**Five-inch racing quadcopter frame, with power board, flight controller and camera**

**Who and why**
- Drone-racing leagues and training centres that fly their own fleets and mend them between heats. Crashes are routine.
- They add motors, propellers, speed controllers, radio, video transmitter and battery: about 380 g.

**Flight**
- 220 mm between diagonally opposite motors; 5-inch (127 mm) propellers
- Up to 10 N thrust per motor
- Battery pack of 190 g held at 8 g, downward in turns and forward in nose-first landings
- Dry weather only

**Size and mass, before the owner's parts**
- At most 190 x 230 x 65 mm, to fit the fleet cases
- At most 160 g

**Must fit**
- Motors up to 28 mm across, about 30 g, with M3 screws 16 and 19 mm apart on the two diagonals, or M2 on a 12 mm circle
- Speed controllers up to 17 mm wide, one per motor
- 36 mm boards on the 30.5 mm square M3 pattern
- 26 mm class camera, 28 mm across its M2 side mounts
- 20 mm battery straps; XT60 battery connector
- Video transmitter of 30 x 20 x 8 mm

**Electrical**
- Four-cell pack, 14.8 V; 60 A steady, 110 A for seconds
- Supplies of 5 V at 1 A and 12 V at 0.5 A
- A motor or battery lead that chafes on an arm must not short through it

**Use and repair**
- Camera tilt from level to 45° up, set without dismantling
- A broken arm changed at the trackside in 10 minutes, boards left in place
- USB reachable on the complete machine

**Supply**
- 3,000 a year
- The maker is a light-engineering firm with moulding, printing, machining, sheet cutting, metal finishing and electronics assembly, and trade suppliers of castings, fasteners, wire and connectors.

**Design reasoning**

**Five-inch propellers on a 220 mm diagonal**

With 380 g of owner's equipment on a frame of about 147 g, the machine flies at 527 g. Four motors at 10 N give 40 / (0.527 x 9.81) = 7.7 g, which agrees with the 8 g asked for the pack. So the pack load is 0.19 x 9.81 x 8 = 15 N, down or forward.

The propellers settle the plan view. In a square X the motors stand 156 mm apart, and a 63.5 mm blade reaches to 14 mm from the centreline. A 28 mm camera between two 1.5 mm walls already needs 15.5 mm, so the front blades would strike the camera housing. I turn the arms to 53° from the flight axis. The motors are then 176 mm apart across and 132 mm lengthwise. The blades pass 8.8 mm outside the walls, and front and rear discs clear each other by 5 mm.

**Arms that come off alone**

A single plate with four arms would be stiff and simple, but one broken arm scraps it and strips the electronics. I use four separate arms, all one piece, two of them turned over. They are clamped between a 1.5 mm lower and a 2 mm upper hub plate, with mitred roots that lie 0.1 mm apart, so a swinging arm soon butts on its neighbours.

Two M3 bolts hold each arm from below. The outer one ends in a lock nut beside the boards. The inner one has to share its place with the 30.5 mm board pattern. A through bolt there would release the boards with the arm, so I press an 8 mm tapped steel post into the upper plate. The arm bolt enters it 4 mm from below and the board screw 4.8 mm from above, and neither needs the other.

The sheet is the hard choice. Carbon-epoxy is the stiff one, but it conducts, and motor and battery leads lie along the arms. It also screens antennas. Phenolic laminate insulates, but bends far more. I choose phenolic laminate, since no lead may short through an arm, and the leads must be sleeved all the same. An arm is 4 mm thick and 19.5 mm wide, which seats a 17 mm speed controller. The hub grips it out to 29 mm from the centre, so thrust acts on 81 mm: 810 N mm over 52 mm³ is 16 MPa, and about 20 MPa across a bolt hole. That is low for this laminate, which breaks in bending at about 100 MPa. The tip rises 10 x 81³ / (3 x 7,000 x 104) = 2.4 mm, where carbon-epoxy, at 55,000 MPa, would give 0.3 mm.

**A narrow pod over wide boards**

The camera wants 28 mm between its mounts; the boards are 36 mm square. A pod wide enough to enclose the boards would need brackets to bring the camera mounts in, and would wall off the USB socket. I keep two upright side plates 28 mm apart and let them arch over the boards. The arch is 27.7 mm above the hub plate and passes about 2.7 mm over the board screws. The USB socket faces left under it, in the open.

The side plates carry the camera directly. Two M2 screws are the pivots. A third runs in an arc slot of 9.2 mm radius and locks the tilt, with disc springs under all three heads. The slot gives about 17.5 degrees down to 55.5 up. The cheeks reach 72.8 mm forward of the centre, and the lens 71.7 mm at its furthest. With cheeks 3 mm shorter it would stand up to 2 mm ahead of them below about 37° of tilt.

Three aluminium standoffs tie the plates together, and two flat-soled foot bars bolt them to the hub plate. With the four foot screws out and the camera's lead unplugged, the pod lifts off whole. The pack's 15 N forward acts at its centre, which for a pack 35 mm high is about 54 mm above the hub plate. It loads each foot bar by 15 x 54 / 73.6 = 11 N, which is little.

The pack lies on a top plate that can have no screw heads on its face. The plate lies in recesses in the side plates, with a tongue under a lip at each corner, and is 0.08 mm wider than the bay so that the pod screws pinch it. The straps pass through the side plates, not through the top plate, so the corner tongues don't have to hold the pack. Behind the boards a small shelf, tabbed into both side plates, takes the video transmitter. Its antenna points aft, since the top plate and rear standoff are in the way above.

**Ten flat plates a frame**

That makes 30,000 plates a year in three thicknesses. Routing from sheet needs no tool per shape, and a plate can be altered after a season's crashes. It asks for round reliefs wherever a square tab must seat, 0.05 mm of play a side, and 0.5 mm lead-ins. The notches for the top plate's tongues are 1.05 mm high and need a 1 mm cutter. The standoffs are turned and the foot bars milled from bar, both in 6061 and anodised.

**Current and leads**

The power board lies lowest, nearest the arms, with a pair of pads at each corner for a speed controller. The XT60 stands upright on a tongue to the right, 10 mm clear of the side plate so that fingers get round it. Plugging in at 50 N bends the tongue root by 50 x 11.5 / 7.5 = 77 MPa, which FR4, good for over 300 MPa, bears. A fused step-down converter makes 5 V. A second one for 12 V would follow the battery once that sags below 12.5 V, so there I take a converter that also steps up. It is one block of 15 x 11.25 x 3.4 mm with its choke inside, and lies in the 26 mm between the board's two sockets. Toward the plug 19 mm of board stay free for the 5 V converter and the fuses, which aren't in the model yet. There is no main fuse; pulling the XT60 cuts every rail.

A 40 mm five-wire lead feeds the flight controller. It reads the same from either end, and no other socket has five ways, so it cannot be misplugged. A 50 mm three-wire lead takes 12 V to the camera and brings video back.

**Putting it together**

Posts and foot bars go onto the upper hub plate first. The arms are laid on the lower plate, covered and bolted. Then come power board, nylon spacers, flight controller, collars and long screws. The pod is built lying on its left side plate, closed with the right one, plugged in and lowered over the boards. Screws without lock nuts get medium thread locker, except the camera's.

**Against the brief**

Release waits for the changes and the buyer's answer named below, and for the tests of the arms and the battery plug.

- Diagonal and propellers: met, 220 mm, with the clearances above.
- Size: met, 164 x 207 x 55.5 mm over motor lobes, bolt heads and camera cheeks, against 190 x 230 x 65.
- Mass: 141 g by estimate, and 147 g with the sleeves and shrink tube from the box, against 160; to be weighed.
- Thrust: met for a single pull, 20 MPa at the worst arm section and at most three times that at the hole's edge, against 100. Fatigue there isn't shown and has to be tested.
- Pack at 8 g: downward, met on paper: a quarter of the load in the middle of the web over a strap slot gives 3.75 x 22 / 8 / 0.58 = 18 MPa, against 100. Forward, met on paper: the top plate's step edges bear at about 6 MPa beside the corner reliefs, and a pack that slips in its straps is stopped by the front standoff, whose top is 7.5 mm above the plate. The 15 N bends that by 15 x 28 / 4 / 12 = 9 MPa, against 240 for 6061.
- Motors, speed controllers, boards, camera and straps: met. The motor pads are 28 mm across, with slots for M3 screws 14 to 20.6 mm apart and M2 on 12 mm. The transmitter fits with 4 mm each side, but overhangs the shelf's rear edge by about 8 mm. The tie slots begin 10.1 mm from the middle, just outside its 20 mm; at 8.5 mm it would cover most of their width.
- 60 A steady: to be tested. It is the connector's nominal figure, with no margin, and data sheets allow it only for short times; but a racing pack of 190 g holds about 1.5 Ah, which 60 A empties in 1.5 x 3,600 / 60 = 90 s. Heating of plug and board must be measured over a whole pack. The brief names the XT60, so should it run too hot, will the buyer refit the packs with a larger plug? 110 A bursts: missed on paper, at 1.8 times that short-time figure; they need the larger plug, so the buyer must be asked in any case.
- 5 V at 1 A: open until its converter is in the model, then to be tested under load. 12 V at 0.5 A: met on paper, to be tested under load. With the pack down at 10 V and 85% efficiency the converter draws 12 x 0.5 / 0.85 / 10 = 0.7 A, inside its 1 A fuse.
- Chafed lead: met, the arms insulate. Even at 1 MΩ, far below the dry laminate's value, a full pack drives only 16.8 V / 1 MΩ = 17 µA through one. The leads still need sleeves and the speed controllers an insulating wrap, so both must go in the box, though the parts list lacks them yet: 1.2 m of sleeve at 3 g a metre and four 0.6 g lengths of shrink tube, 6 g in all. The laminate bears 20 MPa; its bend in flight and toughness in a crash have to be tested.
- Tilt: met, set from outside with three screws; holding in a crash to be tested.
- Arm change: two bolts, boards untouched; the 10 minutes to be tested. On the right the lock nuts lie partly under the plug's tongue and need an open spanner.
- USB: met.
- Dry weather: met, and the boards stay open because of it.
- 3,000 a year: the processes suit it; not costed.

The weak spots are my own trades. The arms bend about eight times as far as carbon-epoxy ones would, and may snap sooner in a crash; if the tests show that, they must be thicker, with 13 g left for it. Two leads that chafe through their sleeves can still short against each other, and with no main fuse that can mean fire. This stays open until a fuse that passes the bursts is added. The web over each strap slot is only 1.5 mm high at its thinnest, and a hard sideways blow on the pack can break it; the slots must go 1 mm lower, which makes it 2.5 mm. A side hit on the battery plug can snap its tongue, so that must be widened or the plug put on a short lead.

design.py (build123d, millimetres) builds the pieces and their assembly, and ends with product, the parts list, where each made piece names the folder of its shop programs. Its other words: bodies: what moves as one, the first standing still; joins: how the copies of a body hold; joints: a tree, each at 0 in the pose drawn; holds_by: the pair that keeps a setting, or hand, or load; stops: copies that meet at the end of a range; cables: drawn only; order: each copy with the way it comes from, and how far; show: about six seconds of the product at work; carries: the load of its use; yearly: how many are made in a year; spec: the ratings, loads, sizes and flows of such a product; tools: tool points with their payload.

FILE: design.py
"""FPV racing quadcopter frame, 220 mm wide X, with power board, flight controller and camera. +x is the tail, -y the left side."""
import math

from build123d import *


# Sheet
CARBON = "phenolic laminate"
ARM_T, PLATE_T, THIN_T = 4, 2, 1.5
M3_HOLE, M2_HOLE = 3.2, 2.2
RELIEF_R = 0.8  # in a corner that takes a square edge
PLAY, LEAD_IN = 0.05, 0.5  # on each side of a tab or tongue in its slot
PINCH = 0.04  # top and tail plate are that much wider than the bay on each side, so that the pod screws clamp them

# Arm: x runs from the hub's centre to the motor
REACH, ARM_ANGLE = 110, 53  # from the pod's axis
ARM_W, PAD_R = 19.5, 14
FLARE_FROM, FLARE_TO, FLARE_R = 85, 95, 23
LOBE_R, LOBE_PITCH, LOBE_TOP, LOBE_FOOT = 15.8, 60, 15, 21  # half angles at the top and the foot
SHAFT_HOLE, CROSS_W, CROSS_LONG, CROSS_SHORT = 8.2, 2.2, 19, 16.6
MOTOR_SLOT_FROM, MOTOR_SLOT_TO = 7, 10.3  # M3 on the 16 x 19 motor cross
ROOT_GAP, ROOT_TIP = 0.05, 3  # mitred roots lie 0.1 apart, set by the play of the bolt holes, so that no arm can swing
BOLT_ALONG, BOLT_ACROSS = 24.4, 5.1
STACK = 30.5  # standard 30.5 x 30.5 M3 flight stack

# Hub
HUB_REACH, HUB_LOBE_R, HUB_CROTCH_R, HUB_BLEND_R = 29, 4.5, 3, 8
DECK_L, DECK_W = 83, 31.4
WINDOW_X, WINDOW_Y, WINDOW_L, WINDOW_W, WINDOW_R = 25.5, 7, 15, 8, 2.5
HUB_HOLE = 10
STACK_POST_HOLE = 4.2  # for a PEM KFE-M3 broaching standoff

# Pod: (x, height above the upper hub plate)
BAY = 28  # standard 28 mm camera bay
POD_H = 37
FOOT_IN, FOOT_OUT = 32.7, 41.3
FOOT_X, FOOT_H = 36.8, 5
LOW_POSTS = [(-FOOT_X, FOOT_H), (FOOT_X, FOOT_H)]
HIGH_POSTS = [(-46, 42), (0, 32), (45.7, 34)]
POST_D, POST_CHAMFER, POST_PLAIN = 5, 0.3, 2.5  # knurled, but for that length at each end
POST_THREAD, POST_CORE, POST_DRILLED = 8, 2.5, 9.5  # M3
BAR_W, BAR_THREAD, BAR_DRILLED, DECK_SCREW_Y = 6, 5.5, 6.5, 4  # foot bars: M3 into each end, two M3 from under the deck
TOP_L, TOP_W, TOP_MID_W, TOP_R = 70, 32, 34, 1.2
TAB_FROM, TAB_TO = 9.6, 23
CATCH_L, CATCH_W, CATCH_T = 1.5, 3, 1  # flat tongues at the top plate's corners, under the side plates' shoulders
TOP_SLOT_X, TOP_SLOT_Y, TOP_SLOT_L, TOP_SLOT_W = 15.8, 6.3, 28, 4
TOP_RELIEF_R = 1
STRAP_X, STRAP_H, STRAP_L, STRAP_W = 23.7, 32.2, 22, 2  # 20 mm battery straps pass through both side plates, and press the pack down on the top plate
CHEEK = [(-46.6, 8.2, 27), (-72.8, 17.2, 14.5), (-72.8, 35.7, 13), (-56.3, 46.3, 22), (-44.6, 46.3, 5.5), (-39.8, POD_H, 2.5)]  # x, h, radius
TAIL = [(47.6, POD_H, 3), (49.5, 33, 3), (42.3, 22.3, 35), (40.5, 4.5, 12)]
ARCH = [(30, 14.8, 35), (20.7, 27.7, 12)]
CHEEK_HOLES = [(-52.4, 42.3), (-57.4, 40), (-61.5, 36.8), (-56.4, 30.7)]
RIM_HOLES = [(-65, 33), (-66.1, 27.9), (-65.1, 22.8), (-61.8, 18.6), (-57, 16.1), (-52, 14), (-47.4, 11.5), (-43.3, 8.2)]
TAIL_HOLES = [(27.8, 25.3), (35.8, 26.7), (42, 26.7), (30.8, 20.3), (39.5, 20.3), (37.4, 10.2)]
ARCH_HOLES = [(-26.2, 25.2), (-29.2, 20.3), (-32.3, 14.6), (-34.2, 9.6)]
CHEEK_HOLE_D, RIM_HOLE_D, ARCH_HOLE_D = 3, 2.5, 2
PIVOT = (-45.8, 20.3)
DROP_ANGLES, DROP_FROM, DROP_TO, DROP_TIP_R, DROP_R = (108, 162), 5.5, 12.3, 1, 2.6
LOCK_R, LOCK_W, LOCK_FROM, LOCK_TO = 9.2, 2.5, 16, -54
TAIL_X, TAIL_H, TAIL_L, TAIL_W = 35.3, 14, 21.5, 25.4
TAIL_TAB, TAIL_SHOULDER = 7, 14
TIE_X, TIE_Y, TIE_L, TIE_W = 5, 10.9, 4, 1.6  # two 2.5 mm cable ties hold the owner's video transmitter, 20 mm wide, and pass down beside it
SMA_TIE_Y = 4  # a third lashes down an SMA socket on a lead; either way the antenna points aft, under the rear standoff

# Stack
BOARD, BOARD_T, BOARD_R = 36, 1.6, 2.75
STACK_POST_H, STACK_POST_D, STACK_POST_SHANK = 8, 5.56, 1.53  # PEM KFE-M3-8
SPACER_H, SPACER_AF, COLLAR_H, COLLAR_D = 10, 5.5, 2, 5
TONGUE_W, TONGUE_END, XT60_Y = 17.5, 34.5, 29.5  # the plug stands upright, 10 mm from the right side plate, where fingers get round it
SPARE_X, SPARE_Y, SPARE_PAD, SPARE_HOLE = 6.2, 22.5, 3.6, 1  # round pads on the tongue, for the owner's capacitor
XT60_L, XT60_W, XT60_H, XT60_PITCH, XT60_PIN, XT60_HOLE = 15.8, 8.1, 16, 7.2, 4.3, 4.5  # Amass XT60
GRID_COLUMNS, GRID_ROWS, GRID_PITCH, GRID_Y, GRID_HOLE = 8, 3, 2.54, 13.8, 1  # the speed controllers' signal wires are soldered in, with no header
SH_DEPTH, SH_H, SH_PITCH, SH_PLUG = 4.25, 2.9, 1, 1.8  # JST SH
SH_ROOM, SH_ROOM_H, SH_KEY, CONTACT_GRIP = 3, 1.8, 0.4, 0.04
SOCKET_X, SOCKET_MOUTH = 8.4, 17.3
USB_MOUTH, USB_W, USB_DEPTH, USB_H = 18.2, 7.5, 5, 2.5  # USB micro-B
CONVERTER_L, CONVERTER_W, CONVERTER_H, CONVERTER_Y = 15, 11.25, 3.42, -7  # LTM8054, for 12 V

# Camera: z is its optical axis, from the pivot
TILT = 37
CASE, CASE_R, CASE_BACK, CASE_FRONT, CASE_NOSE, NOSE_D, CASE_WALL = 26, 4, -4.5, 2.5, 12.5, 15.5, 1.2
COVER_BACK, COVER_H, COVER_T, COVER_SCREWS, SENSOR_BOARD_T = -11, 13, 0.8, 19, 1.2
LENS_THREAD, LENS_D, LENS_BACK, LENS_FRONT, RING_D, RING_T = 12, 14, 6, 25, 15, 2  # M12 x 0.5 lens mount
CAMERA_THREAD, CAMERA_SOCKET_X, CAMERA_SOCKET_MOUTH = 5, 1, -11.25
WASHER_D, WASHER_BORE, WASHER_T = 4.75, 2.36, 0.33  # 3/16 inch disc spring as fitted, 0.38 high when free

# Leads: the turning points (x, height, heading) of their slack loops
WIRE_D = 0.8
SUPPLY_LOOP = [(22.5, 7.5, -90), (27, 3, 0), (31.5, 7.5, 90), (27, 11.5, 180), (23, 15, 90)]
CAMERA_LOOP = [(-22, 14.5, 90), (-22, 27, 90), (-24.5, 29.5, 180), (-27, 27, -90), (-27, 17, -90)]

# Levels
HEAD_H = 1.65
Z_ARM = HEAD_H + THIN_T
Z_HUB = Z_ARM + ARM_T
Z_DECK = Z_HUB + PLATE_T
Z_POWER = Z_DECK + STACK_POST_H
Z_CONTROL = Z_POWER + BOARD_T + SPACER_H
QUADRANTS = [(1, 1), (-1, 1), (-1, -1), (1, -1)]
ON_FLOOR = (Align.CENTER, Align.CENTER, Align.MIN)
HANGING = (Align.CENTER, Align.CENTER, Align.MAX)


def turned(x, y, angle):
    c, s = math.cos(math.radians(angle)), math.sin(math.radians(angle))
    return x * c - y * s, x * s + y * c


def polar(radius, angle, about=(0, 0)):
    x, y = turned(radius, 0, angle)
    return about[0] + x, about[1] + y


def four(x, y):
    return [(sx * x, sy * y) for sx, sy in QUADRANTS]


def mirrored(corners):
    return [(-x, y, r) for x, y, r in reversed(corners)]


def all_round(quarter):
    """The whole outline from the corners of its first quadrant."""
    half = quarter + mirrored(quarter)
    return list(dict.fromkeys(half + [(-x, -y, r) for x, y, r in half]))


def outline(corners):
    """A sketch through corners (x, y, radius)."""
    with BuildSketch() as sketch:
        Polygon(*[c[:2] for c in corners], align=None)
        for x, y, radius in corners:
            if radius:
                fillet(sketch.vertices().sort_by_distance((x, y, 0))[0], radius)
    return sketch.sketch


def lead_in(x, y, way):
    """The two corners of a chamfer on a tab that points along +y; way is the side in x on which the tab lies."""
    return [(x, y - LEAD_IN, 0), (x + way * LEAD_IN, y, 0)][::-way]


def tapped_end(thread, drilled):
    """Half the section (r, depth) of a blind M3 hole, from the drill's point to its mouth."""
    point = POST_CORE / 2 / math.tan(math.radians(59))
    return [(0, drilled + point), (POST_CORE / 2, drilled), (POST_CORE / 2, thread), (1.5, thread), (1.5, 0)]


def reliefs(corners):
    """Dog-bones at corners (x, y, way to the open side in x, the same in y)."""
    step = (RELIEF_R - 0.05) / math.sqrt(2)
    with BuildSketch() as sketch:
        with Locations(*[(x + sx * step, y + sy * step) for x, y, sx, sy in corners]):
            Circle(RELIEF_R)
    return sketch.sketch


SIN, COS = math.sin(math.radians(ARM_ANGLE)), math.cos(math.radians(ARM_ANGLE))
STACK_HOLES = four(STACK / 2, STACK / 2)
BOLT_HOLES = four(*turned(BOLT_ALONG, BOLT_ACROSS, ARM_ANGLE))
SIDE_CROTCH = (0, ARM_W / 2 / COS, HUB_CROTCH_R)
HUB_LOBE = (*turned(HUB_REACH, ARM_W / 2, ARM_ANGLE), HUB_LOBE_R)
COVER_HOLES = four(COVER_SCREWS / 2, COVER_SCREWS / 2)
DECK_HOLES = four(FOOT_X, DECK_SCREW_Y)
NECK = BAY / 2 + PINCH


def make_arm():
    motor, half = (REACH, 0), ARM_W / 2
    root = [(half * SIN / COS + ROOT_GAP / COS, half, 0), (*turned(ROOT_GAP, ROOT_TIP / SIN, -ARM_ANGLE), 0),
            (*turned(ROOT_TIP / COS, ROOT_GAP, -ARM_ANGLE), 0), (half * COS / SIN + ROOT_GAP / SIN, -half, 0)]
    flank = [(FLARE_FROM, half, FLARE_R), (FLARE_TO, PAD_R, FLARE_R), (REACH, PAD_R, 0)]
    with BuildPart() as arm:
        extrude(outline(root + [(x, -y, r) for x, y, r in flank] + flank[::-1]), ARM_T, dir=(0, 0, 1))
        with BuildSketch():
            with Locations(motor):
                Circle(PAD_R)
            for way in (-LOBE_PITCH, 0, LOBE_PITCH):
                top = [polar(LOBE_R, way + a, motor) for a in (-LOBE_TOP, 0, LOBE_TOP)]
                with BuildLine():
                    ThreePointArc(*top)
                    Polyline(top[2], polar(PAD_R, way + LOBE_FOOT, motor), motor, polar(PAD_R, way - LOBE_FOOT, motor), top[0])
                make_face()
        extrude(amount=ARM_T)
        with BuildSketch():
            with Locations(motor):
                Circle(SHAFT_HOLE / 2)
                SlotOverall(CROSS_LONG, CROSS_W)
                SlotOverall(CROSS_SHORT, CROSS_W, rotation=90)
                with PolarLocations((MOTOR_SLOT_FROM + MOTOR_SLOT_TO) / 2, 4, start_angle=45):
                    SlotCenterToCenter(MOTOR_SLOT_TO - MOTOR_SLOT_FROM, M3_HOLE)
            with Locations((BOLT_ALONG, BOLT_ACROSS), turned(*STACK_HOLES[0], -ARM_ANGLE)):
                Circle(M3_HOLE / 2)
        extrude(amount=ARM_T, mode=Mode.SUBTRACT)
    return arm.part


def make_lower_hub_plate():
    quarter = [(ARM_W / 2 / SIN, 0, HUB_CROTCH_R), (*turned(HUB_REACH, -ARM_W / 2, ARM_ANGLE), HUB_LOBE_R), HUB_LOBE, SIDE_CROTCH]
    with BuildPart() as plate:
        extrude(outline(all_round(quarter)), THIN_T, dir=(0, 0, 1))
        with BuildSketch():
            Circle(HUB_HOLE / 2)
            with Locations(*STACK_HOLES, *BOLT_HOLES):
                Circle(M3_HOLE / 2)
        extrude(amount=THIN_T, mode=Mode.SUBTRACT)
    return plate.part


def make_upper_hub_plate():
    end, edge = DECK_L / 2, DECK_W / 2
    quarter = [(end, edge, 0), ((HUB_REACH - edge * SIN) / COS, edge, HUB_BLEND_R), HUB_LOBE, SIDE_CROTCH]
    with BuildPart() as plate:
        extrude(outline(all_round(quarter)), PLATE_T, dir=(0, 0, 1))
        with BuildSketch():
            Circle(HUB_HOLE / 2)
            with Locations(*four(WINDOW_X, WINDOW_Y)):
                RectangleRounded(WINDOW_L, WINDOW_W, WINDOW_R)
            with Locations(*STACK_HOLES):
                Circle(STACK_POST_HOLE / 2)
            with Locations(*BOLT_HOLES, *DECK_HOLES):
                Circle(M3_HOLE / 2)
        extrude(amount=PLATE_T, mode=Mode.SUBTRACT)
    return plate.part


def make_side_plate():
    seat, end = POD_H - PLATE_T, TOP_L / 2 + PLAY
    steps = [(TAB_FROM, seat, 0), (TAB_FROM, POD_H, 0), (TAB_TO, POD_H, 0), (TAB_TO, seat, 0), (end, seat, 0), (end, POD_H, 0)]
    arch = [(FOOT_IN, 0, 0)] + ARCH
    slot_l, slot_w, slot_h = TAIL_TAB + 2 * PLAY, PLATE_T + 2 * PLAY, TAIL_H + PLATE_T / 2
    with BuildPart() as plate:
        extrude(outline([(-FOOT_OUT, 0, 0)] + CHEEK + mirrored(steps) + steps + TAIL + [(FOOT_OUT, 0, 0)] + arch + mirrored(arch)), THIN_T, dir=(0, 0, 1))
        with BuildSketch():
            for places, d in ((LOW_POSTS + HIGH_POSTS, M3_HOLE), ([PIVOT], M2_HOLE), (CHEEK_HOLES, CHEEK_HOLE_D), (RIM_HOLES + TAIL_HOLES, RIM_HOLE_D), (ARCH_HOLES, ARCH_HOLE_D)):
                with Locations(*places):
                    Circle(d / 2)
            with Locations((-STRAP_X, STRAP_H), (STRAP_X, STRAP_H)):
                SlotOverall(STRAP_L, STRAP_W)
            with Locations((TAIL_X, slot_h)):  # the tail plate's slot; its reliefs go up and down, and leave the ends flat
                Rectangle(slot_l, slot_w)
                with GridLocations(slot_l - 2 * RELIEF_R, 0, 2, 1):
                    SlotCenterToCenter(slot_w, 2 * RELIEF_R, rotation=90)
            with Locations((0, seat + (CATCH_T + PLAY) / 2)), GridLocations(TOP_L + CATCH_L, 0, 2, 1):  # notches for the top plate's tongues
                SlotCenterToCenter(CATCH_L, CATCH_T + PLAY)
        extrude(amount=THIN_T, mode=Mode.SUBTRACT)
        with BuildSketch():  # tilt lock slot
            with BuildLine(mode=Mode.PRIVATE):
                path = CenterArc(PIVOT, LOCK_R, LOCK_TO, LOCK_FROM - LOCK_TO)
            SlotArc(path, LOCK_W)
        extrude(amount=THIN_T, dir=(0, 0, 1), mode=Mode.SUBTRACT)
        flare = 90 + math.degrees(math.asin((DROP_R - DROP_TIP_R) / (DROP_TO - DROP_FROM)))
        for way in DROP_ANGLES:  # teardrop windows
            tip = [polar(DROP_TIP_R, way + a, polar(DROP_FROM, way, PIVOT)) for a in (flare, 180, -flare)]
            bulb = [polar(DROP_R, way + a, polar(DROP_TO, way, PIVOT)) for a in (-flare, 0, flare)]
            with BuildSketch():
                with BuildLine():
                    ThreePointArc(*tip)
                    Line(tip[2], bulb[0])
                    ThreePointArc(*bulb)
                    Line(bulb[2], tip[0])
                make_face()
            extrude(amount=THIN_T, dir=(0, 0, 1), mode=Mode.SUBTRACT)
        extrude(reliefs([(side * x, seat, side * way, 1) for side in (1, -1) for x, way in ((TAB_FROM, -1), (TAB_TO, 1))]), THIN_T, mode=Mode.SUBTRACT)
    return plate.part


def make_top_plate():
    near, far, end, edge = TAB_FROM - PLAY, TAB_TO + PLAY, TOP_L / 2, TOP_W / 2
    side = [*lead_in(far, edge, 1), (far, NECK, 0), (near, NECK, 0), *lead_in(near, TOP_MID_W / 2, -1)]
    tongue = [(end, edge - CATCH_W, RELIEF_R), (end + CATCH_L, edge - CATCH_W, 0), *lead_in(end + CATCH_L, edge, -1)]
    with BuildPart() as plate:
        extrude(outline(all_round([(end, edge, TOP_R)] + side)), PLATE_T, dir=(0, 0, 1))
        extrude(outline(all_round(tongue + side)), CATCH_T, dir=(0, 0, 1))
        with BuildSketch():
            with Locations(*four(TOP_SLOT_X, TOP_SLOT_Y)):
                SlotOverall(TOP_SLOT_L, TOP_SLOT_W)
            with Locations(*four(near + TOP_RELIEF_R, NECK), *four(far - TOP_RELIEF_R, NECK)):
                Circle(TOP_RELIEF_R)
        extrude(amount=PLATE_T, mode=Mode.SUBTRACT)
    return plate.part


def make_tail_plate():  # the transmitter's shelf
    tab, shoulder, tip = TAIL_TAB / 2, TAIL_SHOULDER / 2, BAY / 2 + THIN_T
    quarter = [(TAIL_L / 2, TAIL_W / 2, 0.5), (shoulder, TAIL_W / 2, 1), (shoulder, NECK, 0), (tab, NECK, 0), *lead_in(tab, tip, -1)]
    with BuildPart() as plate:
        extrude(outline(all_round(quarter)), PLATE_T, dir=(0, 0, 1))
        with BuildSketch(Plane.YZ), Locations((-tip, PLATE_T), (tip, PLATE_T)):  # lead-in on top of each tab
            RegularPolygon(LEAD_IN, 4)
        extrude(amount=tab, both=True, mode=Mode.SUBTRACT)
        with BuildSketch():
            with Locations(*four(tab + RELIEF_R, NECK)):
                Circle(RELIEF_R)
            with Locations(*four(TIE_X, TIE_Y), (TIE_X, -SMA_TIE_Y), (TIE_X, SMA_TIE_Y)):
                SlotOverall(TIE_L, TIE_W)
        extrude(amount=PLATE_T, mode=Mode.SUBTRACT)
    return plate.part


def make_foot_bar():  # a lower standoff with a flat sole, which bolts the pod to the upper hub plate
    r = BAR_W / 2
    with BuildPart() as bar:
        with BuildSketch(Plane.YZ):
            with BuildLine():
                Polyline((-r, FOOT_H), (-r, 0), (r, 0), (r, FOOT_H))
                ThreePointArc((r, FOOT_H), (0, FOOT_H + r), (-r, FOOT_H))
            make_face()
        extrude(amount=BAY / 2, both=True)
        chamfer(bar.faces().filter_by(Axis.X).edges(), LEAD_IN)
        for side in (1, -1):
            with BuildSketch(Plane.XY.offset(FOOT_H)):
                Polygon(*[(side * (BAY / 2 - depth), side * y) for y, depth in tapped_end(BAR_THREAD, BAR_DRILLED) + [(0, 0)]], align=None)
            revolve(axis=Axis((0, 0, FOOT_H), (1, 0, 0)), mode=Mode.SUBTRACT)
        with GridLocations(2 * DECK_SCREW_Y, 0, 2, 1):
            Hole(1.5)
    return bar.part


def make_standoff():  # the knurl between its ends is drawn plain
    r, c = POST_D / 2, POST_CHAMFER
    end = tapped_end(POST_THREAD, POST_DRILLED) + [(r - c, 0), (r, c)]
    with BuildPart() as post:
        with BuildSketch(Plane.XZ):
            Polygon(*end, *[(x, BAY - z) for x, z in reversed(end)], align=None)
        revolve(axis=Axis.Z)
    return post.part


def make_power_board():
    edge, tongue = BOARD / 2, TONGUE_W / 2
    right = [(edge, -edge, BOARD_R), (edge, edge, BOARD_R), (tongue, edge, 1.5), (tongue, TONGUE_END, 2)]
    with BuildPart() as board:
        extrude(outline(right + mirrored(right)), BOARD_T, dir=(0, 0, 1))
        with BuildSketch():
            with Locations(*STACK_HOLES):
                Circle(M3_HOLE / 2)
            with Locations((0, XT60_Y)), GridLocations(XT60_PITCH, 0, 2, 1):
                Circle(XT60_HOLE / 2)
            with Locations((-SPARE_X, SPARE_Y), (SPARE_X, SPARE_Y)):
                Circle(SPARE_HOLE / 2)
        extrude(amount=BOARD_T, mode=Mode.SUBTRACT)
    return board.part


def make_flight_controller():
    with BuildPart() as board:
        with BuildSketch():
            RectangleRounded(BOARD, BOARD, BOARD_R)
            with Locations(*STACK_HOLES):
                Circle(M3_HOLE / 2, mode=Mode.SUBTRACT)
            with Locations((0, GRID_Y)), GridLocations(GRID_PITCH, GRID_PITCH, GRID_COLUMNS, GRID_ROWS):
                Circle(GRID_HOLE / 2, mode=Mode.SUBTRACT)
        extrude(amount=BOARD_T)
    return board.part


# Bought parts
def make_button_screw(length):  # ISO 7380 M3
    with BuildPart() as screw:
        with BuildSketch(Plane.XZ):
            with BuildLine():
                Polyline((1.3, HEAD_H), (0, HEAD_H), (0, -length), (1.15, -length), (1.5, 0.35 - length), (1.5, 0), (2.85, 0), (2.85, 0.25))
                RadiusArc((2.85, 0.25), (1.3, HEAD_H), -3)
            make_face()
        revolve(axis=Axis.Z)
        with BuildSketch(Plane.XY.offset(HEAD_H)):
            RegularPolygon(1, 6, major_radius=False)
        extrude(amount=-1.1, mode=Mode.SUBTRACT)
    return screw.part


def make_pan_screw(d, length):  # ISO 7045
    head = 0.8 * d
    with BuildPart() as screw:
        Cylinder(d, head, align=ON_FLOOR)
        fillet(screw.edges().sort_by(Axis.Z)[-1], 0.45 * d)
        Cylinder(d / 2, length, align=HANGING)
        with BuildSketch(Plane.XY.offset(head)):
            Rectangle(d, d / 4)
            Rectangle(d / 4, d)
        extrude(amount=-d / 2, mode=Mode.SUBTRACT)
    return screw.part


def make_ring(outside, bore, height):
    with BuildPart() as ring:
        Cylinder(outside / 2, height, align=ON_FLOOR)
        Hole(bore / 2)
    return ring.part


def make_spacer():
    with BuildPart() as spacer:
        with BuildSketch():
            RegularPolygon(SPACER_AF / 2, 6, major_radius=False)
        extrude(amount=SPACER_H)
        Hole(M3_HOLE / 2)
    return spacer.part


def make_lock_nut():  # ISO 10511 M3
    with BuildPart() as nut:
        with BuildSketch():
            RegularPolygon(2.75, 6, major_radius=False)
        extrude(amount=2.4)
        Cylinder(2.6, 4, align=ON_FLOOR)
        fillet(nut.edges().sort_by(Axis.Z)[-1], 0.6)
        Hole(1.5)
    return nut.part


def make_stack_post():  # the knurl of its shank, 4.68 across, broaches into the laminate and is drawn plain
    with BuildPart() as post:
        Cylinder(STACK_POST_D / 2, STACK_POST_H, align=ON_FLOOR)
        Cylinder(STACK_POST_HOLE / 2 + CONTACT_GRIP, STACK_POST_SHANK, align=HANGING)
        Hole(1.5)
    return post.part


def make_battery_plug():  # XT60 male housing; the bevelled end is minus
    def section(inset):
        x, y, bevel = XT60_L / 2 - inset, XT60_W / 2 - inset, 2.8 - 0.6 * inset
        return outline([(x, -y, 0.4), (x, y, 0.4), (bevel - x, y, 0.4), (-x, y - bevel, 0.4), (-x, bevel - y, 0.4), (bevel - x, -y, 0.4)])

    with BuildPart() as plug:
        extrude(section(0), XT60_H, dir=(0, 0, 1))
        extrude(Pos(0, 0, XT60_H) * section(0.7), 8, dir=(0, 0, -1), mode=Mode.SUBTRACT)
        with Locations((1, XT60_W / 2, 4.5), (1, -XT60_W / 2, 4.5)):  # finger grips
            Box(10, 0.8, 5, mode=Mode.SUBTRACT)
        with GridLocations(XT60_PITCH, 0, 2, 1):
            Hole((XT60_PIN - CONTACT_GRIP) / 2)
    return plug.part


def make_battery_pin():
    with BuildPart() as pin:
        with BuildSketch(Plane.XZ):
            Polygon((0, -3), (XT60_PIN / 2, -3), (XT60_PIN / 2, 8), (1.75, 8), (1.75, 14.2), (1.3, 15), (0.5, 15), (0.5, 10), (0, 10), align=None)
        revolve(axis=Axis.Z)
    return pin.part


def make_converter():  # chip and choke in one moulded block
    with BuildPart() as converter:
        Box(CONVERTER_L, CONVERTER_W, CONVERTER_H, align=ON_FLOOR)
    return converter.part


def make_usb_socket():  # its mouth is at the origin and faces -y
    def section(inset):
        x, top = USB_W / 2 - inset, USB_H - inset
        right = [(x - 0.8, inset, 0.3), (x, inset + 0.8, 0.3), (x, top, 0.4)]
        return Plane.XZ * outline(right + mirrored(right))

    with BuildPart() as socket:
        extrude(section(0), USB_DEPTH, dir=(0, 1, 0))
        extrude(section(0.3), 3.6, dir=(0, 1, 0), mode=Mode.SUBTRACT)
        with Locations((0, 2.3, 1.5)):  # tongue
            Box(5, 3, 0.6)
        with Locations((-2.3, 1.8, USB_H), (2.3, 1.8, USB_H)):  # latch windows
            Box(0.7, 1.2, 0.8, mode=Mode.SUBTRACT)
    return socket.part


def make_socket(ways):  # JST SH, side entry; its mouth is at the origin and faces -y
    with BuildPart() as socket:
        Box((ways + 2) * SH_PITCH, SH_DEPTH, SH_H, align=(Align.CENTER, Align.MIN, Align.MIN))
        with Locations((0, 0, SH_H / 2)):
            Box((ways + 0.6) * SH_PITCH, 2 * SH_ROOM, SH_ROOM_H, mode=Mode.SUBTRACT)
        with Locations((0, 0, (SH_H - SH_ROOM_H + SH_KEY) / 2)):  # keyways
            Box((ways + 0.6) * SH_PITCH + 2 * SH_KEY, 2 * SH_ROOM, SH_KEY, mode=Mode.SUBTRACT)
    return socket.part


def make_plug(ways):  # JST SH, as it sits in its socket
    with BuildPart() as plug:
        with Locations((0, 0, SH_H / 2)):
            Box((ways + 0.6) * SH_PITCH + CONTACT_GRIP, SH_ROOM, SH_ROOM_H + CONTACT_GRIP, align=(Align.CENTER, Align.MIN, Align.CENTER))
            Box((ways + 1.5) * SH_PITCH, SH_PLUG, SH_H - 0.4, align=(Align.CENTER, Align.MAX, Align.CENTER))
        with Locations((0, 0, (SH_H - SH_ROOM_H + SH_KEY) / 2)):  # keys
            Box((ways + 0.6) * SH_PITCH + 1.5 * SH_KEY, SH_ROOM, 0.75 * SH_KEY, align=(Align.CENTER, Align.MIN, Align.CENTER))
    return plug.part


def make_camera_case():
    with BuildPart() as case:
        for inset, mode in ((0, Mode.ADD), (CASE_WALL, Mode.SUBTRACT)):
            with BuildSketch(Plane.XY.offset(CASE_BACK)):
                RectangleRounded(CASE - 2 * inset, CASE - 2 * inset, CASE_R - inset)
            extrude(amount=CASE_FRONT - CASE_BACK, mode=mode)
            with BuildSketch(Plane.XY.offset(CASE_FRONT)):
                RectangleRounded(CASE - 2 * inset, CASE - 2 * inset, CASE_R - inset)
            with BuildSketch(Plane.XY.offset(CASE_NOSE - 3 * inset)):
                RectangleRounded(NOSE_D, NOSE_D, NOSE_D / 2 - 1)
            loft(mode=mode)
        Hole(LENS_THREAD / 2)
        with BuildSketch(Plane.XY.offset(CASE_BACK + SENSOR_BOARD_T)), Locations(*COVER_HOLES):  # posts for the board and cover
            Circle(2)
            Circle(0.8, mode=Mode.SUBTRACT)
        extrude(amount=CASE_FRONT - CASE_BACK - SENSOR_BOARD_T)
        for side in (1, -1):  # pivot bosses
            with BuildSketch(Plane.XZ.offset(side * BAY / 2)):
                Circle(2.4)
            extrude(amount=-side * (CAMERA_THREAD + 1))
            with BuildSketch(Plane.XZ.offset(side * BAY / 2)):
                Circle(1)
            extrude(amount=-side * CAMERA_THREAD, mode=Mode.SUBTRACT)
    return case.part


def make_camera_cover():
    with BuildPart() as cover:
        with BuildSketch(Plane.XY.offset(CASE_BACK)):
            RectangleRounded(CASE - 4, CASE, CASE_R)
        with BuildSketch(Plane.XY.offset(COVER_BACK)):
            RectangleRounded(COVER_H, CASE - 1, CASE_R)
        loft()
        with BuildSketch(Plane.XY.offset(CASE_BACK)):
            RectangleRounded(CASE, CASE, CASE_R)
        extrude(amount=-COVER_T)
        with Locations(Plane.XY.offset(COVER_BACK).reverse()), Locations(*COVER_HOLES):
            CounterBoreHole(0.9, 1.8, CASE_BACK - COVER_T - COVER_BACK)
        with BuildSketch(Plane.XY.offset(CASE_BACK)):
            RectangleRounded(COVER_H - 1, BAY - 2 * CAMERA_THREAD - 2, 2)
        extrude(amount=COVER_BACK + CASE_WALL - CASE_BACK, mode=Mode.SUBTRACT)
        with Locations((CAMERA_SOCKET_X + SH_H / 2, 0, COVER_BACK)):
            Box(SH_H, 5 * SH_PITCH, 2 * CASE_WALL, mode=Mode.SUBTRACT)
        for side in (1, -1):  # lock screw bosses
            with BuildSketch(Plane.XZ.offset(side * BAY / 2)), Locations((0, -LOCK_R)):
                Circle(2.2)
            extrude(amount=-side * (CAMERA_THREAD + 1))
            with BuildSketch(Plane.XZ.offset(side * BAY / 2)), Locations((0, -LOCK_R)):
                Circle(1)
            extrude(amount=-side * CAMERA_THREAD, mode=Mode.SUBTRACT)
    return cover.part


def make_camera_board():
    with BuildPart() as board:
        with BuildSketch(Plane.XY.offset(CASE_BACK)):
            RectangleRounded(CASE - 2 * CASE_WALL, CASE - 2 * CASE_WALL, CASE_R - CASE_WALL)
            with Locations(*COVER_HOLES):
                Circle(0.9, mode=Mode.SUBTRACT)
        extrude(amount=SENSOR_BOARD_T)
        with Locations((0, 0, CASE_BACK)):
            Box(10, 10, 3, align=ON_FLOOR)  # image sensor
            Box(9, 9, CASE_BACK - CAMERA_SOCKET_MOUTH - SH_DEPTH, align=HANGING)  # signal processor
    return board.part


def make_lens():
    r, barrel, back = LENS_D / 2, LENS_THREAD / 2, CASE_NOSE + RING_T
    with BuildPart() as lens:
        with BuildSketch(Plane.XZ):
            Polygon((3, LENS_BACK), (barrel, LENS_BACK), (barrel, back + 0.5), (r - 0.4, back + 0.5), (r - 0.4, LENS_FRONT - 5.5), (r - 0.8, LENS_FRONT - 3.5), (r, LENS_FRONT - 3), (r, LENS_FRONT - 0.4),
                    (r - 0.4, LENS_FRONT), (r - 1.4, LENS_FRONT), (r - 1.6, LENS_FRONT - 0.8), (4, LENS_FRONT - 1.2), (4, LENS_FRONT - 3), (3, LENS_FRONT - 3), align=None)
        revolve(axis=Axis.Z)
    return lens.part


def make_lens_glass():
    with BuildPart() as glass:
        with BuildSketch(Plane.XZ):
            with BuildLine():
                Polyline((0, LENS_FRONT - 0.4), (0, LENS_FRONT - 3), (4, LENS_FRONT - 3), (4, LENS_FRONT - 1.3))
                TangentArc((0, LENS_FRONT - 0.4), (4, LENS_FRONT - 1.3), tangent=(1, 0))
            make_face()
        revolve(axis=Axis.Z)
    return glass.part


# Places
def across(x, h, y):
    """In the pod's side view, with the piece's z pointing to the left."""
    return Location((x, y, Z_DECK + h), (90, 0, 0))


def on_board(level, x, y, facing, under=False):
    """A socket with its mouth at (x, y), facing that many degrees on from -y."""
    return Location((x, y, level if under else level + BOARD_T), (0, 0, facing)) * Rot(0, 180 * under, 0)


OUTSIDE = BAY / 2 + THIN_T
CAMERA = Location((PIVOT[0], 0, Z_DECK + PIVOT[1]), (0, TILT - 90, 0))
CAMERA_FIXINGS = [CAMERA * Location((0, -OUTSIDE, 0), (90, 0, 0)), CAMERA * Location((0, OUTSIDE, 0), (-90, 0, 0)), CAMERA * Location((0, OUTSIDE, -LOCK_R), (-90, 0, 0))]
CAMERA_SOCKET = CAMERA * Location(Plane((CAMERA_SOCKET_X, 0, CAMERA_SOCKET_MOUTH), x_dir=(0, 1, 0), z_dir=(1, 0, 0)))
PORTS = [(side * SOCKET_X, -SOCKET_MOUTH, 0, under) for under in (False, True) for side in (-1, 1)]  # x, y, facing, underside
IO_PORTS = [(-SOCKET_MOUTH, 0, -90, False), (SOCKET_MOUTH, 0, 90, False)]
SUPPLY_IN, SUPPLY_OUT, CAMERA_OUT = (SOCKET_MOUTH, 0, 90, True), (SOCKET_MOUTH, 0, 90, False), (-SOCKET_MOUTH, 0, -90, False)
SUPPLY_PINS = ["+5V", "GND", "SENSE", "GND", "+5V"]  # the same from either end, so that a straight or a reversed lead serves; no other socket has five ways
SUPPLY_ENDS = [on_board(Z_POWER, *SUPPLY_OUT), on_board(Z_CONTROL, *SUPPLY_IN)]
CAMERA_ENDS = [on_board(Z_POWER, *CAMERA_OUT), CAMERA_SOCKET]


def wire_end(socket, y):
    """Where a wire leaves the plug in that socket, and its way out."""
    at, out = (socket * Pos(0, -SH_PLUG, SH_H / 2)).position, (socket * Pos(0, -SH_PLUG - 1, SH_H / 2)).position
    return at + Vector(0, y, 0), out - at


def wire(ends, loop, body, y, colour):
    """One wire of a lead, from the power board through its slack loop to a plug on that body."""
    (a, out), (b, back) = (wire_end(end, y) for end in ends)
    turns = [["frame", [x, y, Z_DECK + h], [polar(1, heading)[0], 0, polar(1, heading)[1]]] for x, h, heading in loop]
    return {"d": WIRE_D, "finish": f"{colour} rubber", "through": [["frame", list(a), list(out)], *turns, [body, list(b), list(-back)]]}

if __name__ == "__main__":
    arm, side_plate, foot_bar, standoff = make_arm(), make_side_plate(), make_foot_bar(), make_standoff()
    screw_6, screw_8, screw_10, screw_12, screw_20 = (make_button_screw(length) for length in (6, 8, 10, 12, 20))
    lock_nut, stack_post, spacer, collar = make_lock_nut(), make_stack_post(), make_spacer(), make_ring(COLLAR_D, M3_HOLE, COLLAR_H)
    camera_screw, washer, battery_pin = make_pan_screw(2, 6), make_ring(WASHER_D, WASHER_BORE, WASHER_T), make_battery_pin()
    cover_screw = make_pan_screw(1.6, 6)
    socket_3, socket_4, socket_5, socket_8 = (make_socket(ways) for ways in (3, 4, 5, 8))
    plug_3, plug_5 = make_plug(3), make_plug(5)
    assembly = Compound(children=[
        Location((0, 0, HEAD_H)) * make_lower_hub_plate(),  # Lower hub plate-1
        *[Location((0, 0, Z_ARM), (0, 0, ARM_ANGLE + a)) * arm for a in (0, 180)],  # Arm
        *[Location((0, 0, Z_HUB), (180, 0, ARM_ANGLE + a)) * arm for a in (0, 180)],  # Arm
        Location((0, 0, Z_HUB)) * make_upper_hub_plate(),  # Upper hub plate-1
        *[Location((x, y, Z_DECK)) * stack_post for x, y in STACK_HOLES],  # Stack post
        *[Location((x, y, HEAD_H), (180, 0, 0)) * screw_10 for x, y in STACK_HOLES],  # Inner arm bolt
        *[Location((x, y, HEAD_H), (180, 0, 0)) * screw_12 for x, y in BOLT_HOLES],  # Outer arm bolt
        *[Location((x, y, Z_DECK)) * lock_nut for x, y in BOLT_HOLES],  # Lock nut
        Location((0, 0, Z_POWER)) * make_power_board(),  # Power board-1
        Location((0, CONVERTER_Y, Z_POWER + BOARD_T)) * make_converter(),  # Converter-1
        Location((0, XT60_Y, Z_POWER + BOARD_T)) * make_battery_plug(),  # Battery plug-1
        *[Location((side * XT60_PITCH / 2, XT60_Y, Z_POWER + BOARD_T)) * battery_pin for side in (-1, 1)],  # Battery pin
        *[Location((x, y, Z_POWER + BOARD_T)) * spacer for x, y in STACK_HOLES],  # Spacer
        Location((0, 0, Z_CONTROL)) * make_flight_controller(),  # Flight controller-1
        on_board(Z_CONTROL, 0, -USB_MOUTH, 0) * make_usb_socket(),  # USB socket-1
        *[on_board(Z_CONTROL, *port) * socket_4 for port in PORTS],  # Port socket
        *[on_board(Z_CONTROL, *port) * socket_8 for port in IO_PORTS],  # Receiver socket
        *[end * socket_5 for end in SUPPLY_ENDS],  # Supply socket
        *[end * plug_5 for end in SUPPLY_ENDS],  # Supply plug
        CAMERA_ENDS[0] * socket_3,  # Video socket-1
        *[end * plug_3 for end in CAMERA_ENDS],  # Video plug
        *[Location((x, y, Z_CONTROL + BOARD_T)) * collar for x, y in STACK_HOLES],  # Collar
        *[Location((x, y, Z_CONTROL + BOARD_T + COLLAR_H)) * screw_20 for x, y in STACK_HOLES],  # Stack screw
        *[Location((x, 0, Z_DECK), (0, 0, 90)) * foot_bar for x, h in LOW_POSTS],  # Foot bar
        *[Location((x, y, Z_HUB), (180, 0, 0)) * screw_8 for x, y in DECK_HOLES],  # Deck screw
        *[across(x, h, BAY / 2) * standoff for x, h in HIGH_POSTS],  # Standoff
        *[across(0, 0, y) * side_plate for y in (-BAY / 2, OUTSIDE)],  # Side plate
        *[across(x, h, -OUTSIDE) * screw_8 for x, h in HIGH_POSTS],  # Pod screw
        *[across(x, h, OUTSIDE) * Rot(180, 0, 0) * screw_8 for x, h in HIGH_POSTS],  # Pod screw
        *[across(x, h, -OUTSIDE) * screw_6 for x, h in LOW_POSTS],  # Foot screw
        *[across(x, h, OUTSIDE) * Rot(180, 0, 0) * screw_6 for x, h in LOW_POSTS],  # Foot screw
        Location((0, 0, Z_DECK + POD_H - PLATE_T)) * make_top_plate(),  # Top plate-1
        Location((TAIL_X, 0, Z_DECK + TAIL_H)) * make_tail_plate(),  # Tail plate-1
        CAMERA * make_camera_case(),  # Camera case-1
        CAMERA * make_camera_cover(),  # Camera cover-1
        CAMERA * make_camera_board(),  # Camera board-1
        *[CAMERA * Location((x, y, CASE_BACK - COVER_T), (180, 0, 0)) * cover_screw for x, y in COVER_HOLES],  # Cover screw
        CAMERA_SOCKET * socket_3,  # Camera socket-1
        CAMERA * make_lens(),  # Lens-1
        CAMERA * make_lens_glass(),  # Lens glass-1
        CAMERA * Pos(0, 0, CASE_NOSE) * make_ring(RING_D, LENS_THREAD, RING_T),  # Lens ring-1
        *[place * washer for place in CAMERA_FIXINGS],  # Disc spring
        *[place * Pos(0, 0, WASHER_T) * camera_screw for place in CAMERA_FIXINGS],  # Camera screw
    ])


def copies(name, first, last=None):
    return [f"{name}-{k}" for k in (range(first, last + 1) if last else range(1, first + 1))]


def routed(folder):
    return {"folder": folder, "material": CARBON, "finish": "#2f3034 plastic"}


def thread(d, pitch, start, end, male=False):
    return {"male": male, "d": d, "pitch": pitch, "from": start, "to": end}


def camera_part(finish, material, grams, **more):
    return {"bought": "FPV camera 26 x 26, 5 to 17 V 1 W, M12 lens", "finish": finish, "material": material, "grams": grams, **more}


def connector(name, grams):  # housing and contacts are drawn as one nylon piece
    return {"bought": name, "finish": "#e9e2cf plastic", "material": "PA6", "grams": grams}


def side_threads(z):
    return [thread(2, 0.4, [0, side * BAY / 2, z], [0, side * (BAY / 2 - CAMERA_THREAD), z]) for side in (1, -1)]


def put(names, way, travel):
    return {"put": names, "from": way, "travel": travel}


UP, DOWN, LEFT, RIGHT, FRONT, REAR = [0, 0, 1], [0, 0, -1], [0, -1, 0], [0, 1, 0], [-1, 0, 0], [1, 0, 0]
XT60 = "XT60 male battery plug 60 A"
CAMERA_UNIT = ["Camera case-1", "Camera cover-1", "Camera board-1", "Camera socket-1", "Lens-1", "Lens glass-1", "Lens ring-1", *copies("Cover screw", 4)]
ON_TOP = ["USB socket-1", *copies("Port socket", 2), *copies("Receiver socket", 2)]
UNDERNEATH = [*copies("Port socket", 3, 4), "Supply socket-2"]
LOCK_PLAY = math.degrees((LOCK_W - 2) / 2 / LOCK_R)
TILT_RANGE = [round(-LOCK_FROM - LOCK_PLAY - TILT, 1), round(-LOCK_TO + LOCK_PLAY - TILT, 1)]
THRUST, PACK_KG = 10, 0.19  # newtons from each of the owner's motors; the owner's battery
PACK_LOAD = round(PACK_KG * 9.81 * 8)  # the strapped-on pack at 8 g: downward in a turn, forward in a nose-first landing

product = {
    "name": "FPV racing quadcopter frame, 220 mm",
    "yearly": 3000,
    "pieces": {
        "Arm": routed("arm"),
        "Lower hub plate": routed("lower_hub_plate"),
        "Upper hub plate": routed("upper_hub_plate"),
        "Side plate": routed("side_plate"),
        "Top plate": routed("top_plate"),
        "Tail plate": routed("tail_plate"),
        "Foot bar": {"folder": "foot_bar", "material": "aluminium 6061-T6", "finish": "#e03a48 anodised aluminium",
                     "threads": [*[thread(3, 0.5, [side * BAY / 2, 0, FOOT_H], [side * (BAY / 2 - BAR_THREAD), 0, FOOT_H]) for side in (1, -1)],
                                 *[thread(3, 0.5, [side * DECK_SCREW_Y, 0, 0], [side * DECK_SCREW_Y, 0, FOOT_H + BAR_W / 2]) for side in (1, -1)]]},
        "Standoff": {"folder": "standoff", "material": "aluminium 6061-T6", "finish": "#e03a48 anodised aluminium",
                     "threads": [thread(3, 0.5, [0, 0, 0], [0, 0, POST_THREAD]), thread(3, 0.5, [0, 0, BAY], [0, 0, BAY - POST_THREAD])]},
        "Power board": {"folder": "power_board", "material": "FR4", "finish": "#d9a514 plastic"},
        "Flight controller": {"folder": "flight_controller", "material": "FR4", "finish": "#1c1c1e plastic"},
        "Stack post": {"bought": "knurled broaching standoff PEM KFE-M3-8, tapped through", "finish": "zinc steel", "material": "free-cutting steel 11SMnPb30", "grams": 1.2,
                       "threads": [thread(3, 0.5, [0, 0, STACK_POST_H], [0, 0, -STACK_POST_SHANK])]},
        "Outer arm bolt": {"bought": "ISO7380 M3x12", "finish": "blackened steel"},
        "Lock nut": {"bought": "ISO10511 M3", "finish": "blackened steel"},
        # The next five go in with medium thread locker, which is not listed as a join
        "Inner arm bolt": {"bought": "ISO7380 M3x10", "finish": "blackened steel"},
        "Pod screw": {"bought": "ISO7380 M3x8", "finish": "blackened steel"},
        "Deck screw": {"bought": "ISO7380 M3x8", "finish": "blackened steel"},
        "Foot screw": {"bought": "ISO7380 M3x6", "finish": "blackened steel"},
        "Stack screw": {"bought": "ISO7380 M3x20", "finish": "#9a3fc4 anodised aluminium", "material": "aluminium 7075-T6"},
        "Camera screw": {"bought": "ISO7045 M2x6", "finish": "blackened steel"},
        "Disc spring": {"bought": "disc spring 4.75 x 2.36 x 0.25, 55 N, Associated Spring B0187-010", "finish": "blackened steel", "material": "spring steel", "grams": 0.03},
        "Spacer": {"bought": "nylon hexagon spacer 5.5 x 10, plain bore 3.2", "finish": "#dedcd6 plastic", "material": "PA6", "grams": 0.2},
        "Collar": {"bought": "nylon spacer sleeve 3.2 x 5 x 2", "finish": "#a9a9ae plastic", "material": "PA6", "grams": 0.03},
        "Battery plug": {"bought": XT60, "finish": "#f7cf2a plastic", "material": "PA6", "grams": 1.4},
        "Battery pin": {"bought": XT60, "finish": "brass", "material": "brass C360", "grams": 1.1},
        "Converter": {"bought": "12 V step-up and step-down converter module, Analog Devices LTM8054", "finish": "#1b1b1d plastic", "material": "FR4", "grams": 1.5},
        "USB socket": {"bought": "USB micro-B socket, Amphenol 10118194", "finish": "stainless steel", "material": "stainless steel 304", "grams": 0.25},
        "Port socket": connector("JST SH socket SM04B-SRSS-TB", 0.08),
        "Receiver socket": connector("JST SH socket SM08B-SRSS-TB", 0.13),
        "Supply socket": connector("JST SH socket SM05B-SRSS-TB", 0.09),
        "Video socket": connector("JST SH socket SM03B-SRSS-TB", 0.07),
        "Supply plug": connector("JST SH plug SHR-05V-S, on a five-way lead of 40 mm", 0.06),
        "Video plug": connector("JST SH plug SHR-03V-S, on a three-way lead of 50 mm", 0.04),
        "Camera case": camera_part("#ff7312 plastic", "ABS", 2.6, threads=[*side_threads(0), thread(LENS_THREAD, 0.5, [0, 0, CASE_NOSE], [0, 0, CASE_NOSE - 3 * CASE_WALL]),
                                                                      *[thread(1.6, 0.35, [x, y, CASE_BACK + SENSOR_BOARD_T], [x, y, CASE_FRONT]) for x, y in COVER_HOLES]]),
        "Cover screw": camera_part("blackened steel", "cold-heading steel C10C", 0.1, threads=[thread(1.6, 0.35, [0, 0, 0], [0, 0, -6], male=True)]),
        "Camera cover": camera_part("#ff7312 plastic", "ABS", 2, threads=side_threads(-LOCK_R)),
        "Camera board": camera_part("#1d5a34 plastic", "FR4", 3),
        "Camera socket": camera_part("#e9e2cf plastic", "PA6", 0.1),
        "Lens": camera_part("#1b1b1d plastic", "aluminium 6061-T6", 4.2, threads=[thread(LENS_THREAD, 0.5, [0, 0, LENS_BACK], [0, 0, CASE_NOSE + RING_T], male=True)]),
        "Lens glass": camera_part("#10161f plastic", "glass", 0.3),
        "Lens ring": camera_part("#1b1b1d plastic", "aluminium 6061-T6", 0.3, threads=[thread(LENS_THREAD, 0.5, [0, 0, 0], [0, 0, RING_T])]),
    },
    "bodies": {"frame": [], "camera": [*CAMERA_UNIT, "Video plug-2", *copies("Camera screw", 3), *copies("Disc spring", 3)]},
    "joins": [
        *[[post, "Upper hub plate-1", "press"] for post in copies("Stack post", 4)],
        *[[part, "Power board-1", "solder"] for part in (*copies("Battery pin", 2), "Supply socket-1", "Video socket-1", "Converter-1")],
        *[[part, "Flight controller-1", "solder"] for part in ON_TOP + UNDERNEATH],
        *[[pin, "Battery plug-1", "press"] for pin in copies("Battery pin", 2)],  # moulded in by the plug's maker
        ["Camera socket-1", "Camera board-1", "solder"], ["Lens glass-1", "Lens-1", "glue"],
        # The four plugs hold by the friction of their contacts and detents, and pull out by hand
        ["Supply plug-1", "Supply socket-1", "press"], ["Supply plug-2", "Supply socket-2", "press"],
        ["Video plug-1", "Video socket-1", "press"], ["Video plug-2", "Camera socket-1", "press"],
    ],
    # The kit is sold without motors: its one axis is the camera's tilt, set by hand and clamped to both side plates by three screws on disc springs.
    "joints": [{"name": "tilt", "type": "hinge", "on": "frame", "moves": "camera", "at": list(CAMERA.position), "axis": RIGHT, "range": TILT_RANGE, "holds_by": ["Camera case-1", "Side plate-1"]}],
    "stops": [{"joint": "tilt", "at": end, "between": ["Camera screw-3", "Side plate-2"]} for end in TILT_RANGE],
    # Battery rail: the owner's four-cell pack, 14.8 V, by the XT60 to a pair of pads at each corner: 60 A, and 110 A for seconds of full thrust.
    # It has an 18 V surge clamp and, as is usual on racers, no main fuse; each thin branch has its own.
    # 5 V, 1 A: 1 A fuse, blocking diode and step-down converter on the power board, by the five-wire lead to the flight controller.
    # Battery sensing: 0.25 A fuse, by the same lead to a divider on the flight controller.
    # 3.3 V, 0.25 A: regulator on the flight controller, for its processor and gyroscope.
    # 12 V, 0.5 A: 1 A fuse and a converter on the power board that steps down, and up once the pack sags,
    # by the three-wire lead to the camera; video returns to the transmitter pad.
    # There is no stop button: pulling the XT60 cuts every rail.
    "cables": [
        *[wire(SUPPLY_ENDS, SUPPLY_LOOP, "frame", (k - 2) * SH_PITCH, colour) for k, colour in enumerate(("red", "black", "orange", "black", "red"))],
        *[wire(CAMERA_ENDS, CAMERA_LOOP, "camera", (k - 1) * SH_PITCH, colour) for k, colour in enumerate(("red", "black", "yellow"))],
    ],
    "order": [
        {"put": ["Lower hub plate-1"]},
        *[put([name], UP, 10) for name in copies("Arm", 4)],
        {"group": "deck", "steps": [{"put": ["Upper hub plate-1"]}, put(copies("Stack post", 4), UP, 5), put(copies("Foot bar", 2), UP, 5), put(copies("Deck screw", 4), DOWN, 12)]},
        put(["@deck"], UP, 10),
        put(copies("Inner arm bolt", 4), DOWN, 15),
        put(copies("Outer arm bolt", 4), DOWN, 15),
        put(copies("Lock nut", 4), UP, 20),
        {"group": "power", "steps": [{"put": ["Power board-1"]}, put(["Supply socket-1", "Video socket-1", "Converter-1"], UP, 5), put(["Battery plug-1", *copies("Battery pin", 2)], UP, 10)]},
        put(["@power"], UP, 15),
        put(["Supply plug-1"], REAR, 8),
        put(["Video plug-1"], FRONT, 8),
        put(copies("Spacer", 4), UP, 20),
        {"group": "controller", "steps": [{"put": ["Flight controller-1"]}, put(ON_TOP, UP, 5), put(UNDERNEATH, DOWN, 5), put(["Supply plug-2"], REAR, 8)]},
        put(["@controller"], UP, 15),
        put(copies("Collar", 4), UP, 10),
        put(copies("Stack screw", 4), UP, 25),
        # The pod is built lying on its left side plate, where top and tail plate stand upright on their shoulders until the right one closes it.
        {"group": "pod", "steps": [
            {"put": ["Side plate-1"]},
            put(copies("Standoff", 3), RIGHT, 10),
            put(copies("Pod screw", 3), LEFT, 12),
            put(CAMERA_UNIT, RIGHT, 35),
            put(["Disc spring-1"], LEFT, 5),
            put(["Camera screw-1"], LEFT, 10),
            put(["Tail plate-1"], RIGHT, 35),
            put(["Top plate-1"], RIGHT, 35),
            put(["Side plate-2"], RIGHT, 10),
            put(copies("Pod screw", 4, 6), RIGHT, 12),
            put(copies("Disc spring", 2, 3), RIGHT, 5),
            put(copies("Camera screw", 2, 3), RIGHT, 10),
            put(["Video plug-2"], list(wire_end(CAMERA_SOCKET, 0)[1]), 20),
        ]},
        put(["@pod"], UP, 30),
        put(copies("Foot screw", 2), LEFT, 10),
        put(copies("Foot screw", 3, 4), RIGHT, 10),
    ],
    "show": [{"move": {"tilt": -TILT}, "seconds": 1.5}, {"move": {"tilt": TILT_RANGE[0]}, "seconds": 1}, {"move": {"tilt": TILT_RANGE[1]}, "seconds": 2.5}, {"move": {"tilt": 0}, "seconds": 1}],
    "tools": [{"on": "Top plate-1", "at": [0, 0, Z_DECK + POD_H], "payload_kg": PACK_KG}],
    "carries": [{"on": ["Top plate-1"], "newtons": PACK_LOAD}],
    "spec": {
        "grams": 141,  # estimate: frame 110, power board 12, controller 6, camera 13
        "volts": 14.8,
        "mates": [["Upper hub plate-1", f"holes {STACK}"]],
        "loads": [*[{"on": name, "newtons": THRUST, "way": UP, "at": [*polar(REACH, angle), Z_HUB]} for name, angle in zip(copies("Arm", 4), (ARM_ANGLE, ARM_ANGLE + 180, -ARM_ANGLE, 180 - ARM_ANGLE))],
                  {"on": "Top plate-1", "newtons": PACK_LOAD, "way": FRONT, "at": [0, 0, Z_DECK + POD_H]}],
    },
}
